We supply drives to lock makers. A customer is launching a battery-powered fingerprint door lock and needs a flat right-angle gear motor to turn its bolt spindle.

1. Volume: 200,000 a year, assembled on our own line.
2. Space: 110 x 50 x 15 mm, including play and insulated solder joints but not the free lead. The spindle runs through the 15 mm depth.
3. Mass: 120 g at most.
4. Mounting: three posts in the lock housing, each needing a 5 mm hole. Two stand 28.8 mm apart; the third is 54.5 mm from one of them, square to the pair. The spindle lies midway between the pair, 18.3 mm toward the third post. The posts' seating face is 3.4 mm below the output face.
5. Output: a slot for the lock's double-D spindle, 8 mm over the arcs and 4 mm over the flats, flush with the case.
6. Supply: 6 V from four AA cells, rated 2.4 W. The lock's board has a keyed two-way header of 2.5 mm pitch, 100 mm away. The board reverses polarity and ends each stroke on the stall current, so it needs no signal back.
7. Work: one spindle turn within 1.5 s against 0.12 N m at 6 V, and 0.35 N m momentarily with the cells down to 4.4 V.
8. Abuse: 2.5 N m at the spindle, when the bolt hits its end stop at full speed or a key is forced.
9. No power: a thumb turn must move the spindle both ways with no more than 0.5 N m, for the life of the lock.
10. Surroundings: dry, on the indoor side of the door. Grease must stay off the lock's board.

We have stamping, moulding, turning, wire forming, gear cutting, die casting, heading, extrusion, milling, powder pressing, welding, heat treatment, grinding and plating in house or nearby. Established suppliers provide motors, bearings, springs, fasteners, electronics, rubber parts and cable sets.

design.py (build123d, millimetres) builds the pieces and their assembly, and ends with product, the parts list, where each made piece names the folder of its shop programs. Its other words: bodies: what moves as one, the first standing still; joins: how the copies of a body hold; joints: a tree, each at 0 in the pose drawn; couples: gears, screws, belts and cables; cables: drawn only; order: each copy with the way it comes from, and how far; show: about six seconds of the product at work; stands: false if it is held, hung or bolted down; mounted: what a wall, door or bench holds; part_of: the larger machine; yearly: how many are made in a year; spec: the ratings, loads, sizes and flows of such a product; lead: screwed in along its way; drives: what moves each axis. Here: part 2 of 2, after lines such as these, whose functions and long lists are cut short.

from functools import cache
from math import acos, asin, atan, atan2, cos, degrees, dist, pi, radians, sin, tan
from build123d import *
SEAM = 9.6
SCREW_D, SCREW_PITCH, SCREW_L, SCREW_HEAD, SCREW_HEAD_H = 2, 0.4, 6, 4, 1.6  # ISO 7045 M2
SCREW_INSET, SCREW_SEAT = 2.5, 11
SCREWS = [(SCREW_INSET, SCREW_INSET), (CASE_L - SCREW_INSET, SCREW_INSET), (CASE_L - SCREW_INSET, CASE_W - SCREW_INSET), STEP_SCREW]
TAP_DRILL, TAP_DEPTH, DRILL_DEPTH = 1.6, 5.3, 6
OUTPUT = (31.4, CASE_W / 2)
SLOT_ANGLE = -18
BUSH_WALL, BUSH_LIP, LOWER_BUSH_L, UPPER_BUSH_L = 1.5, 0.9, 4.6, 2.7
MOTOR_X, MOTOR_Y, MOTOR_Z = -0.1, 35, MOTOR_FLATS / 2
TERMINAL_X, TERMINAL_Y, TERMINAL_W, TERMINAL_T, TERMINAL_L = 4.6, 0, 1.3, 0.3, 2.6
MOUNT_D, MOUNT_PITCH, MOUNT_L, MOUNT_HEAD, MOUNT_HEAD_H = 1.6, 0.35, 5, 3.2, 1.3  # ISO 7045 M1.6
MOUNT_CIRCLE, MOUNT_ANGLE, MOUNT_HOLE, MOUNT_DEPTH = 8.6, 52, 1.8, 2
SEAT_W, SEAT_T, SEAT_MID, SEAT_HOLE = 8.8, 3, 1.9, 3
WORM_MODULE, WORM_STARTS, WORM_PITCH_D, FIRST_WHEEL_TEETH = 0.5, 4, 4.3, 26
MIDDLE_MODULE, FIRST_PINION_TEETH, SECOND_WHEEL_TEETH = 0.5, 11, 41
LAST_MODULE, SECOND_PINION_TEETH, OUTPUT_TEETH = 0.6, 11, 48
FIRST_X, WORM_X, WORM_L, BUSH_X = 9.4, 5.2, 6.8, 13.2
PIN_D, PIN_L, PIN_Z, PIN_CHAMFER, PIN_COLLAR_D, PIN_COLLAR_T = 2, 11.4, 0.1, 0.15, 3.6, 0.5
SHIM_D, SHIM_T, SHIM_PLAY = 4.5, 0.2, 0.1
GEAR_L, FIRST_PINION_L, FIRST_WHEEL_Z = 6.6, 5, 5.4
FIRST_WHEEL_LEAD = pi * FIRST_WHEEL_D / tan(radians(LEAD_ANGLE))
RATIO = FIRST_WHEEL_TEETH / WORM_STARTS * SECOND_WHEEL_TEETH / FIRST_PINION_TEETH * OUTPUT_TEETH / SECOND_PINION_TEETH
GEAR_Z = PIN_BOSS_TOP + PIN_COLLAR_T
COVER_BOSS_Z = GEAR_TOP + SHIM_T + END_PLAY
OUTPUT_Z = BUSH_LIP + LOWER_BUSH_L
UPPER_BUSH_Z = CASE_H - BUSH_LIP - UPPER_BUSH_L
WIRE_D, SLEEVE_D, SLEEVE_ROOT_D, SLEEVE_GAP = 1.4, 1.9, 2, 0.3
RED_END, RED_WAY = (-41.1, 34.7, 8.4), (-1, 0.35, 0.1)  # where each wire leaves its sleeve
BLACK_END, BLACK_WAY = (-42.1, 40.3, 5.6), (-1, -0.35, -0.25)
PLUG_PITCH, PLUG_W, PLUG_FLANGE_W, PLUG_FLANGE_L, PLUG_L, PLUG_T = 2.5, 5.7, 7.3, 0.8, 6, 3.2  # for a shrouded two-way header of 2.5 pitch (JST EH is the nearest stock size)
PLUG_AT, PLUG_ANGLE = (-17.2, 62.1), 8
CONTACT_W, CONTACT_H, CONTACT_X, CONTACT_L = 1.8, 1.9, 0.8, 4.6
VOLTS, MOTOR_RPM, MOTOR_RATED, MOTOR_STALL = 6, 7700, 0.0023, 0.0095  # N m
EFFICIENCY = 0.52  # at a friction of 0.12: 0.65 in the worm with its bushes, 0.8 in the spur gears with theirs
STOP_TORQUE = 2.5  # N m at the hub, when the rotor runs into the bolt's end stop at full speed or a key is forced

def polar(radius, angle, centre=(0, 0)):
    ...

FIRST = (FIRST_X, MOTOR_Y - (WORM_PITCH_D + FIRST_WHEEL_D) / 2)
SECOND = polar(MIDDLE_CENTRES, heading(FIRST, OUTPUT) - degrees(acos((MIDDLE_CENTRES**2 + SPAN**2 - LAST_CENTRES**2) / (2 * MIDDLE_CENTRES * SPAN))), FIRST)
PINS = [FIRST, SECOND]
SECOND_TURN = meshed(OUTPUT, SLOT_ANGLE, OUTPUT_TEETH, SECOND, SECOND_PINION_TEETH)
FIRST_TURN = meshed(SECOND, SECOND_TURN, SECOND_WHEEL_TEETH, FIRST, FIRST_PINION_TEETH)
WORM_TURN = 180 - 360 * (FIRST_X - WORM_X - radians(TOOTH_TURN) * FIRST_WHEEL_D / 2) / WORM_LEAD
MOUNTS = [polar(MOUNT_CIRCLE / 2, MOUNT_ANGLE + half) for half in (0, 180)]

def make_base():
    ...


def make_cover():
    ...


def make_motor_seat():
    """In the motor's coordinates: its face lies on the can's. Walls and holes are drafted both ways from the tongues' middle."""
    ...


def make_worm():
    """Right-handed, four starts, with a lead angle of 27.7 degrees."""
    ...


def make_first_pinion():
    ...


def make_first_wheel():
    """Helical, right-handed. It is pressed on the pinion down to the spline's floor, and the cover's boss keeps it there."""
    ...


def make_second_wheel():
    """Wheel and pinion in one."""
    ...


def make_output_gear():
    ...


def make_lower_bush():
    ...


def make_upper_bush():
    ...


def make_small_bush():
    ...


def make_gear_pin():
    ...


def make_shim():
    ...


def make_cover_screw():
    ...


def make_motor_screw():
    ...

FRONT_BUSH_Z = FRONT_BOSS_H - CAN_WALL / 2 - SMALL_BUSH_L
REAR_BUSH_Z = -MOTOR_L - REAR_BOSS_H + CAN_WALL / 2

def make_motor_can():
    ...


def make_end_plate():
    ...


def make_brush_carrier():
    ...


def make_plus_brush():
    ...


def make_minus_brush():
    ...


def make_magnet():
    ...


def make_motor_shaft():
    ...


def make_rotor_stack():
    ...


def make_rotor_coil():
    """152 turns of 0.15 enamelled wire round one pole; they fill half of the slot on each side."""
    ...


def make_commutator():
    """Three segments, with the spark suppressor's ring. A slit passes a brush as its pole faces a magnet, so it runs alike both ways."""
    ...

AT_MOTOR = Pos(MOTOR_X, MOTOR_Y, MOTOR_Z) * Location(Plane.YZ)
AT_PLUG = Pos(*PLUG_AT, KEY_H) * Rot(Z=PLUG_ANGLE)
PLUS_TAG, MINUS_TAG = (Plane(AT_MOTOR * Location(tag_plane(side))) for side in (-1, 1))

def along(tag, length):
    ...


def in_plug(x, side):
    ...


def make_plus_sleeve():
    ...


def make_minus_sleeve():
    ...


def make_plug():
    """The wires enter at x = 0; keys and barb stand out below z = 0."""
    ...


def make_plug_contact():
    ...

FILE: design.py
if __name__ == "__main__":
    small_bush, cover_screw, motor_screw = make_small_bush(), make_cover_screw(), make_motor_screw()
    gear_pin, shim, magnet, coil, contact = make_gear_pin(), make_shim(), make_magnet(), make_rotor_coil(), make_plug_contact()
    assembly = Compound(children=[
        Location() * make_base(),  # Base-1
        Location() * make_cover(),  # Cover-1
        *[Pos(*at, SCREW_SEAT) * Rot(Z=turn) * cover_screw for at, turn in zip(SCREWS, (10, 55, 20, 55))],  # Cover screw
        Pos(*OUTPUT, BUSH_LIP) * make_lower_bush(),  # Lower bush-1
        Pos(*OUTPUT, UPPER_BUSH_Z) * make_upper_bush(),  # Upper bush-1
        Pos(*OUTPUT) * Rot(Z=SLOT_ANGLE) * make_output_gear(),  # Output gear-1
        *[Pos(*at, PIN_Z) * gear_pin for at in PINS],  # Gear pin
        *[Pos(*at, COVER_BOSS_Z - SHIM_T) * shim for at in PINS],  # Shim
        Pos(*SECOND, GEAR_Z) * Rot(Z=SECOND_TURN) * make_second_wheel(),  # Second wheel-1
        Pos(*FIRST, GEAR_Z) * Rot(Z=FIRST_TURN) * make_first_pinion(),  # First pinion-1
        Pos(*FIRST, FIRST_WHEEL_Z) * Rot(Z=FIRST_TURN) * make_first_wheel(),  # First wheel-1
        AT_MOTOR * Pos(0, 0, WORM_X - MOTOR_X) * Rot(Z=WORM_TURN) * make_worm(),  # Worm-1
        AT_MOTOR * Pos(0, 0, BUSH_X - MOTOR_X) * small_bush,  # Tip bush-1
        AT_MOTOR * make_motor_seat(),  # Motor seat-1
        *[AT_MOTOR * Pos(*at, SEAT_T) * motor_screw for at in MOUNTS],  # Motor screw
        AT_MOTOR * make_motor_can(),  # Motor can-1
        AT_MOTOR * make_end_plate(),  # End plate-1
        AT_MOTOR * make_brush_carrier(),  # Brush carrier-1
        AT_MOTOR * make_plus_brush(),  # Plus brush-1
        AT_MOTOR * make_minus_brush(),  # Minus brush-1
        *[AT_MOTOR * Rot(Z=turn) * magnet for turn in (0, 180)],  # Magnet
        *[AT_MOTOR * Pos(0, 0, z) * small_bush for z in (FRONT_BUSH_Z, REAR_BUSH_Z)],  # Shaft bush
        AT_MOTOR * make_motor_shaft(),  # Motor shaft-1
        AT_MOTOR * make_rotor_stack(),  # Rotor stack-1
        *[AT_MOTOR * Rot(Z=turn) * coil for turn in (0, 120, 240)],  # Rotor coil
        AT_MOTOR * make_commutator(),  # Commutator-1
        Location() * make_plus_sleeve(),  # Plus sleeve-1
        Location() * make_minus_sleeve(),  # Minus sleeve-1
        AT_PLUG * make_plug(),  # Plug-1
        *[AT_PLUG * Pos(0, side * PLUG_PITCH / 2) * contact for side in (1, -1)],  # Plug contact
    ])

MOTOR = "brushed DC motor in a flat can, 16.8 x 12.8 x 30, 6 V, 7700 rpm, 0.4 A, 9.5 mN m at stall"
PLUG = "keyed crimp plug, 2 ways, 2.5 pitch, 3 A"
STATOR = ["Motor can-1", "End plate-1", "Brush carrier-1", "Plus brush-1", "Minus brush-1", "Magnet-1", "Magnet-2", "Shaft bush-1", "Shaft bush-2"]
ROTOR = ["Motor shaft-1", "Rotor stack-1", "Rotor coil-1", "Rotor coil-2", "Rotor coil-3", "Commutator-1"]
RATED_TORQUE, STALL_TORQUE = (round(torque * RATIO * EFFICIENCY, 3) for torque in (MOTOR_RATED, MOTOR_STALL))
X, Z, BACK = [1, 0, 0], [0, 0, 1], [-1, 0, 0]
PLUG_WAY = [*polar(1, PLUG_ANGLE), 0]
# Each wire runs from its tag round a loose loop to the plug
RED_WIRE = [(along(PLUS_TAG, TERMINAL_L), list(PLUS_TAG.z_dir)), (RED_END, RED_WAY), ((-49.6, 33.6, 4.3), (-1, -0.45, -0.65)), ((-60, 27, 0.8), (-1, -0.4, 0)),
            ((-74, 37, 0.7), (0, 1, 0)), ((-62, 50, 1.4), (1, 0.2, 0)), ((-39.2, 54.4, 2.3), (1, 0.35, 0)), ((-24, 61.2, 2), (1, 0.5, 0)),
            (in_plug(0, 1), PLUG_WAY), (in_plug(CONTACT_L / 2, 1), PLUG_WAY)]
BLACK_WIRE = [(along(MINUS_TAG, TERMINAL_L), list(MINUS_TAG.z_dir)), (BLACK_END, BLACK_WAY), ((-51.9, 35.1, 1.8), (-1, -0.65, -0.35)), ((-61, 28.8, 0.7), (-1, -0.4, 0)),
              ((-72.3, 37, 0.7), (0, 1, 0)), ((-61.5, 48.4, 0.7), (1, 0.25, 0)), ((-39.7, 53.7, 0.8), (1, 0.3, 0)), ((-24.9, 58.9, 1.4), (1, 0.4, 0)),
              (in_plug(0, -1), PLUG_WAY), (in_plug(CONTACT_L / 2, -1), PLUG_WAY)]

product = {
    "name": "Smart lock gear motor",
    "yearly": 200000,
    "part_of": "smart door lock",
    "stands": False, "mounted": ["Base-1"],  # by its three ears, in the lock's inner housing
    "pieces": {
        "Base": {"folder": "base", "material": "zinc", "finish": "zinc",
                 "threads": [{"male": False, "d": SCREW_D, "pitch": SCREW_PITCH, "from": [*at, SEAM], "to": [*at, SEAM - TAP_DEPTH]} for at in SCREWS]},
        "Cover": {"folder": "cover", "material": "zinc", "finish": "zinc"},
        "Motor seat": {"folder": "motor_seat", "material": "zinc", "finish": "zinc"},
        "Worm": {"folder": "worm", "material": "brass C360", "finish": "brass"},
        "First wheel": {"folder": "first_wheel", "material": "acetal (POM)", "finish": "white plastic"},
        "First pinion": {"folder": "first_pinion", "material": "sintered steel", "finish": "steel"},
        "Second wheel": {"folder": "second_wheel", "material": "sintered steel", "finish": "steel"},
        "Output gear": {"folder": "output_gear", "material": "sintered steel", "finish": "#a0968f steel", "inside": "blackened steel"},
        "Lower bush": {"folder": "lower_bush", "material": "sintered bronze", "finish": "bronze"},
        "Upper bush": {"folder": "upper_bush", "material": "sintered bronze", "finish": "bronze"},
        "Gear pin": {"folder": "gear_pin", "material": "bearing steel 100Cr6", "finish": "steel"},
        # Both kinds of screw are bought with a locking patch on the thread, which their names leave out
        "Cover screw": {"bought": "ISO7045 M2x6", "finish": "nickel"},
        "Motor screw": {"bought": "ISO7045 M1.6x5", "finish": "nickel"},
        "Shim": {"bought": "shim ring 2 x 4.5 x 0.2, steel", "material": "steel", "finish": "steel", "grams": 0.02},
        "Tip bush": {"bought": "sintered bronze bush 2 x 4 x 2", "material": "sintered bronze", "finish": "bronze", "grams": 0.12},
        "Motor can": {"bought": MOTOR, "material": "steel", "finish": "zinc steel", "grams": 7.5,
                      "threads": [{"male": False, "d": MOUNT_D, "pitch": MOUNT_PITCH, "from": [*at, 0], "to": [*at, -MOUNT_DEPTH]} for at in MOUNTS]},
        "End plate": {"bought": MOTOR, "material": "steel", "finish": "zinc steel", "grams": 0.7},
        "Brush carrier": {"bought": MOTOR, "material": "PA6", "finish": "light grey plastic", "grams": 0.35},
        "Plus brush": {"bought": MOTOR, "material": "phosphor bronze", "finish": "copper", "grams": 0.03},
        "Minus brush": {"bought": MOTOR, "material": "phosphor bronze", "finish": "copper", "grams": 0.03},
        "Magnet": {"bought": MOTOR, "material": "ferrite", "finish": "dark grey plastic", "grams": 2.1},
        "Shaft bush": {"bought": MOTOR, "material": "sintered bronze", "finish": "bronze", "grams": 0.12},
        "Motor shaft": {"bought": MOTOR, "material": "hardened steel", "finish": "steel", "grams": 1.2},
        "Rotor stack": {"bought": MOTOR, "material": "electrical steel", "finish": "steel", "grams": 5},
        "Rotor coil": {"bought": MOTOR, "material": "copper", "finish": "copper", "grams": 0.9},
        "Commutator": {"bought": MOTOR, "material": "copper", "finish": "copper", "grams": 0.3},
        "Plus sleeve": {"bought": "heat-shrink sleeve 2.5 x 13, 125 C", "material": "polyolefin", "finish": "black rubber", "grams": 0.03},
        "Minus sleeve": {"bought": "heat-shrink sleeve 2.5 x 12, 125 C", "material": "polyolefin", "finish": "black rubber", "grams": 0.03},
        "Plug": {"bought": PLUG, "material": "PA6", "finish": "white plastic", "grams": 0.15},
        "Plug contact": {"bought": PLUG, "material": "phosphor bronze", "finish": "tin", "grams": 0.06},
    },
    "bodies": {
        "case": ["Base-1"],
        "rotor": [*ROTOR, "Worm-1"],
        "first gear": ["First wheel-1", "First pinion-1"],
        "second gear": ["Second wheel-1"],
        "hub": ["Output gear-1"],
    },
    "joins": [
        ["Lower bush-1", "Base-1", "press"], ["Upper bush-1", "Cover-1", "press"],
        ["Gear pin-1", "Base-1", "press"], ["Gear pin-2", "Base-1", "press"],
        ["Worm-1", "Motor shaft-1", "press"], ["Rotor stack-1", "Motor shaft-1", "press"], ["Commutator-1", "Motor shaft-1", "press"],
        ["First wheel-1", "First pinion-1", "press"],
        ["Motor seat-1", "Base-1", "press"], ["Tip bush-1", "Base-1", "press"],
        ["Plus sleeve-1", "Plus brush-1", "crimp"], ["Minus sleeve-1", "Minus brush-1", "crimp"],  # shrunk by heat over the soldered tags
    ],
    "joints": [
        {"name": "output", "type": "hinge", "on": "case", "moves": "hub", "at": [*OUTPUT, OUTPUT_Z], "axis": Z},
        {"name": "second gear", "type": "hinge", "on": "case", "moves": "second gear", "at": [*SECOND, GEAR_Z], "axis": Z},
        {"name": "first gear", "type": "hinge", "on": "case", "moves": "first gear", "at": [*FIRST, GEAR_Z], "axis": Z},
        {"name": "rotor", "type": "hinge", "on": "case", "moves": "rotor", "at": [MOTOR_X, MOTOR_Y, MOTOR_Z], "axis": X},
    ],
    "couples": [
        {"follows": "second gear", "drive": "output", "ratio": -OUTPUT_TEETH / SECOND_PINION_TEETH, "between": ["Second wheel-1", "Output gear-1"]},
        {"follows": "first gear", "drive": "second gear", "ratio": -SECOND_WHEEL_TEETH / FIRST_PINION_TEETH, "between": ["First pinion-1", "Second wheel-1"]},
        {"follows": "rotor", "drive": "first gear", "ratio": FIRST_WHEEL_TEETH / WORM_STARTS, "between": ["Worm-1", "First wheel-1"]},
    ],
    # The speed is the unloaded one; the peak is the stall, which ends each stroke.
    # Unpowered, the thumb turn drives the 27.7 degree worm backwards: at most 0.20 N m at a friction of 0.12, and 0.44 with teeth as dry as 0.2 and the oiled bushes at 0.1.
    "drives": [{"joint": "output", "by": ["Motor can-1", "Motor shaft-1"], "rated": RATED_TORQUE, "peak": STALL_TORQUE, "speed": round(6 * MOTOR_RPM / RATIO), "brake": False}],
    # Supply: one rail, 6 V from the lock's four cells through the H-bridge on its board; 0.4 A rated, 1.4 A at stall.
    # Motor: plug way 1, red wire, plus terminal, brushes and coils, minus terminal, black wire, plug way 2 (24 AWG, 3 A).
    # The H-bridge reverses it, and cuts it on the stall current. The unit has no brake, encoder, sensor or stop button.
    "cables": [
        {"d": WIRE_D, "finish": "#e0202c plastic", "through": [["case", at, way] for at, way in RED_WIRE]},
        {"d": WIRE_D, "finish": "black plastic", "through": [["case", at, way] for at, way in BLACK_WIRE]},
    ],
    "order": [
        {"put": ["Base-1"]},
        {"put": ["Lower bush-1", "Gear pin-1", "Gear pin-2"], "from": Z, "travel": 15},
        {"put": ["Second wheel-1"], "from": Z, "travel": 15},
        {"group": "motor", "steps": [
            {"put": [*STATOR, *ROTOR]},
            {"put": ["Motor seat-1"], "from": X, "travel": 20},
            {"put": ["Motor screw-1", "Motor screw-2"], "from": X, "travel": 20},
            {"put": ["Worm-1"], "from": X, "travel": 15},
            {"put": ["Tip bush-1"], "from": X, "travel": 5}]},
        {"put": ["@motor"], "from": Z, "travel": 20},  # one stroke presses the seat into its grooves and the bush into its cradle
        {"group": "first gear", "steps": [{"put": ["First pinion-1"]}, {"put": ["First wheel-1"], "from": Z, "travel": 5}]},
        {"put": ["@first gear"], "from": Z, "travel": 12, "lead": FIRST_WHEEL_LEAD, "at": [*FIRST, GEAR_Z]},  # it rolls down its pin into the worm, and turns the free second wheel a little
        {"put": ["Output gear-1"], "from": Z, "travel": 15},
        {"put": ["Shim-1", "Shim-2"], "from": Z, "travel": 8},  # teeth and pins then get a gram of grease, which is no piece
        {"group": "lid", "steps": [{"put": ["Cover-1"]}, {"put": ["Upper bush-1"], "from": [0, 0, -1], "travel": 8}]},
        {"put": ["@lid"], "from": Z, "travel": 12},
        {"put": [f"Cover screw-{k + 1}" for k in range(len(SCREWS))], "from": Z, "travel": 10},
        # The lead comes with its contacts crimped and latched in the plug; it is soldered on, then the sleeves are shrunk
        {"put": ["Plus sleeve-1", "Minus sleeve-1"], "from": BACK, "travel": 5},
        {"put": ["Plug-1", "Plug contact-1", "Plug contact-2"], "from": Z, "travel": 10},
    ],
    "show": [{"move": {"output": 360}, "seconds": 2, "steady": True}, {"move": {"output": 360}, "seconds": 0.8},
             {"move": {"output": -90}, "seconds": 2.5, "steady": True}, {"move": {"output": 0}, "seconds": 0.7}],
    "spec": {"grams": 105, "volts": VOLTS, "watts": 2.4,  # the mass is an estimate
             "loads": [{"joint": "output", "newton_metres": STOP_TORQUE}]},
}
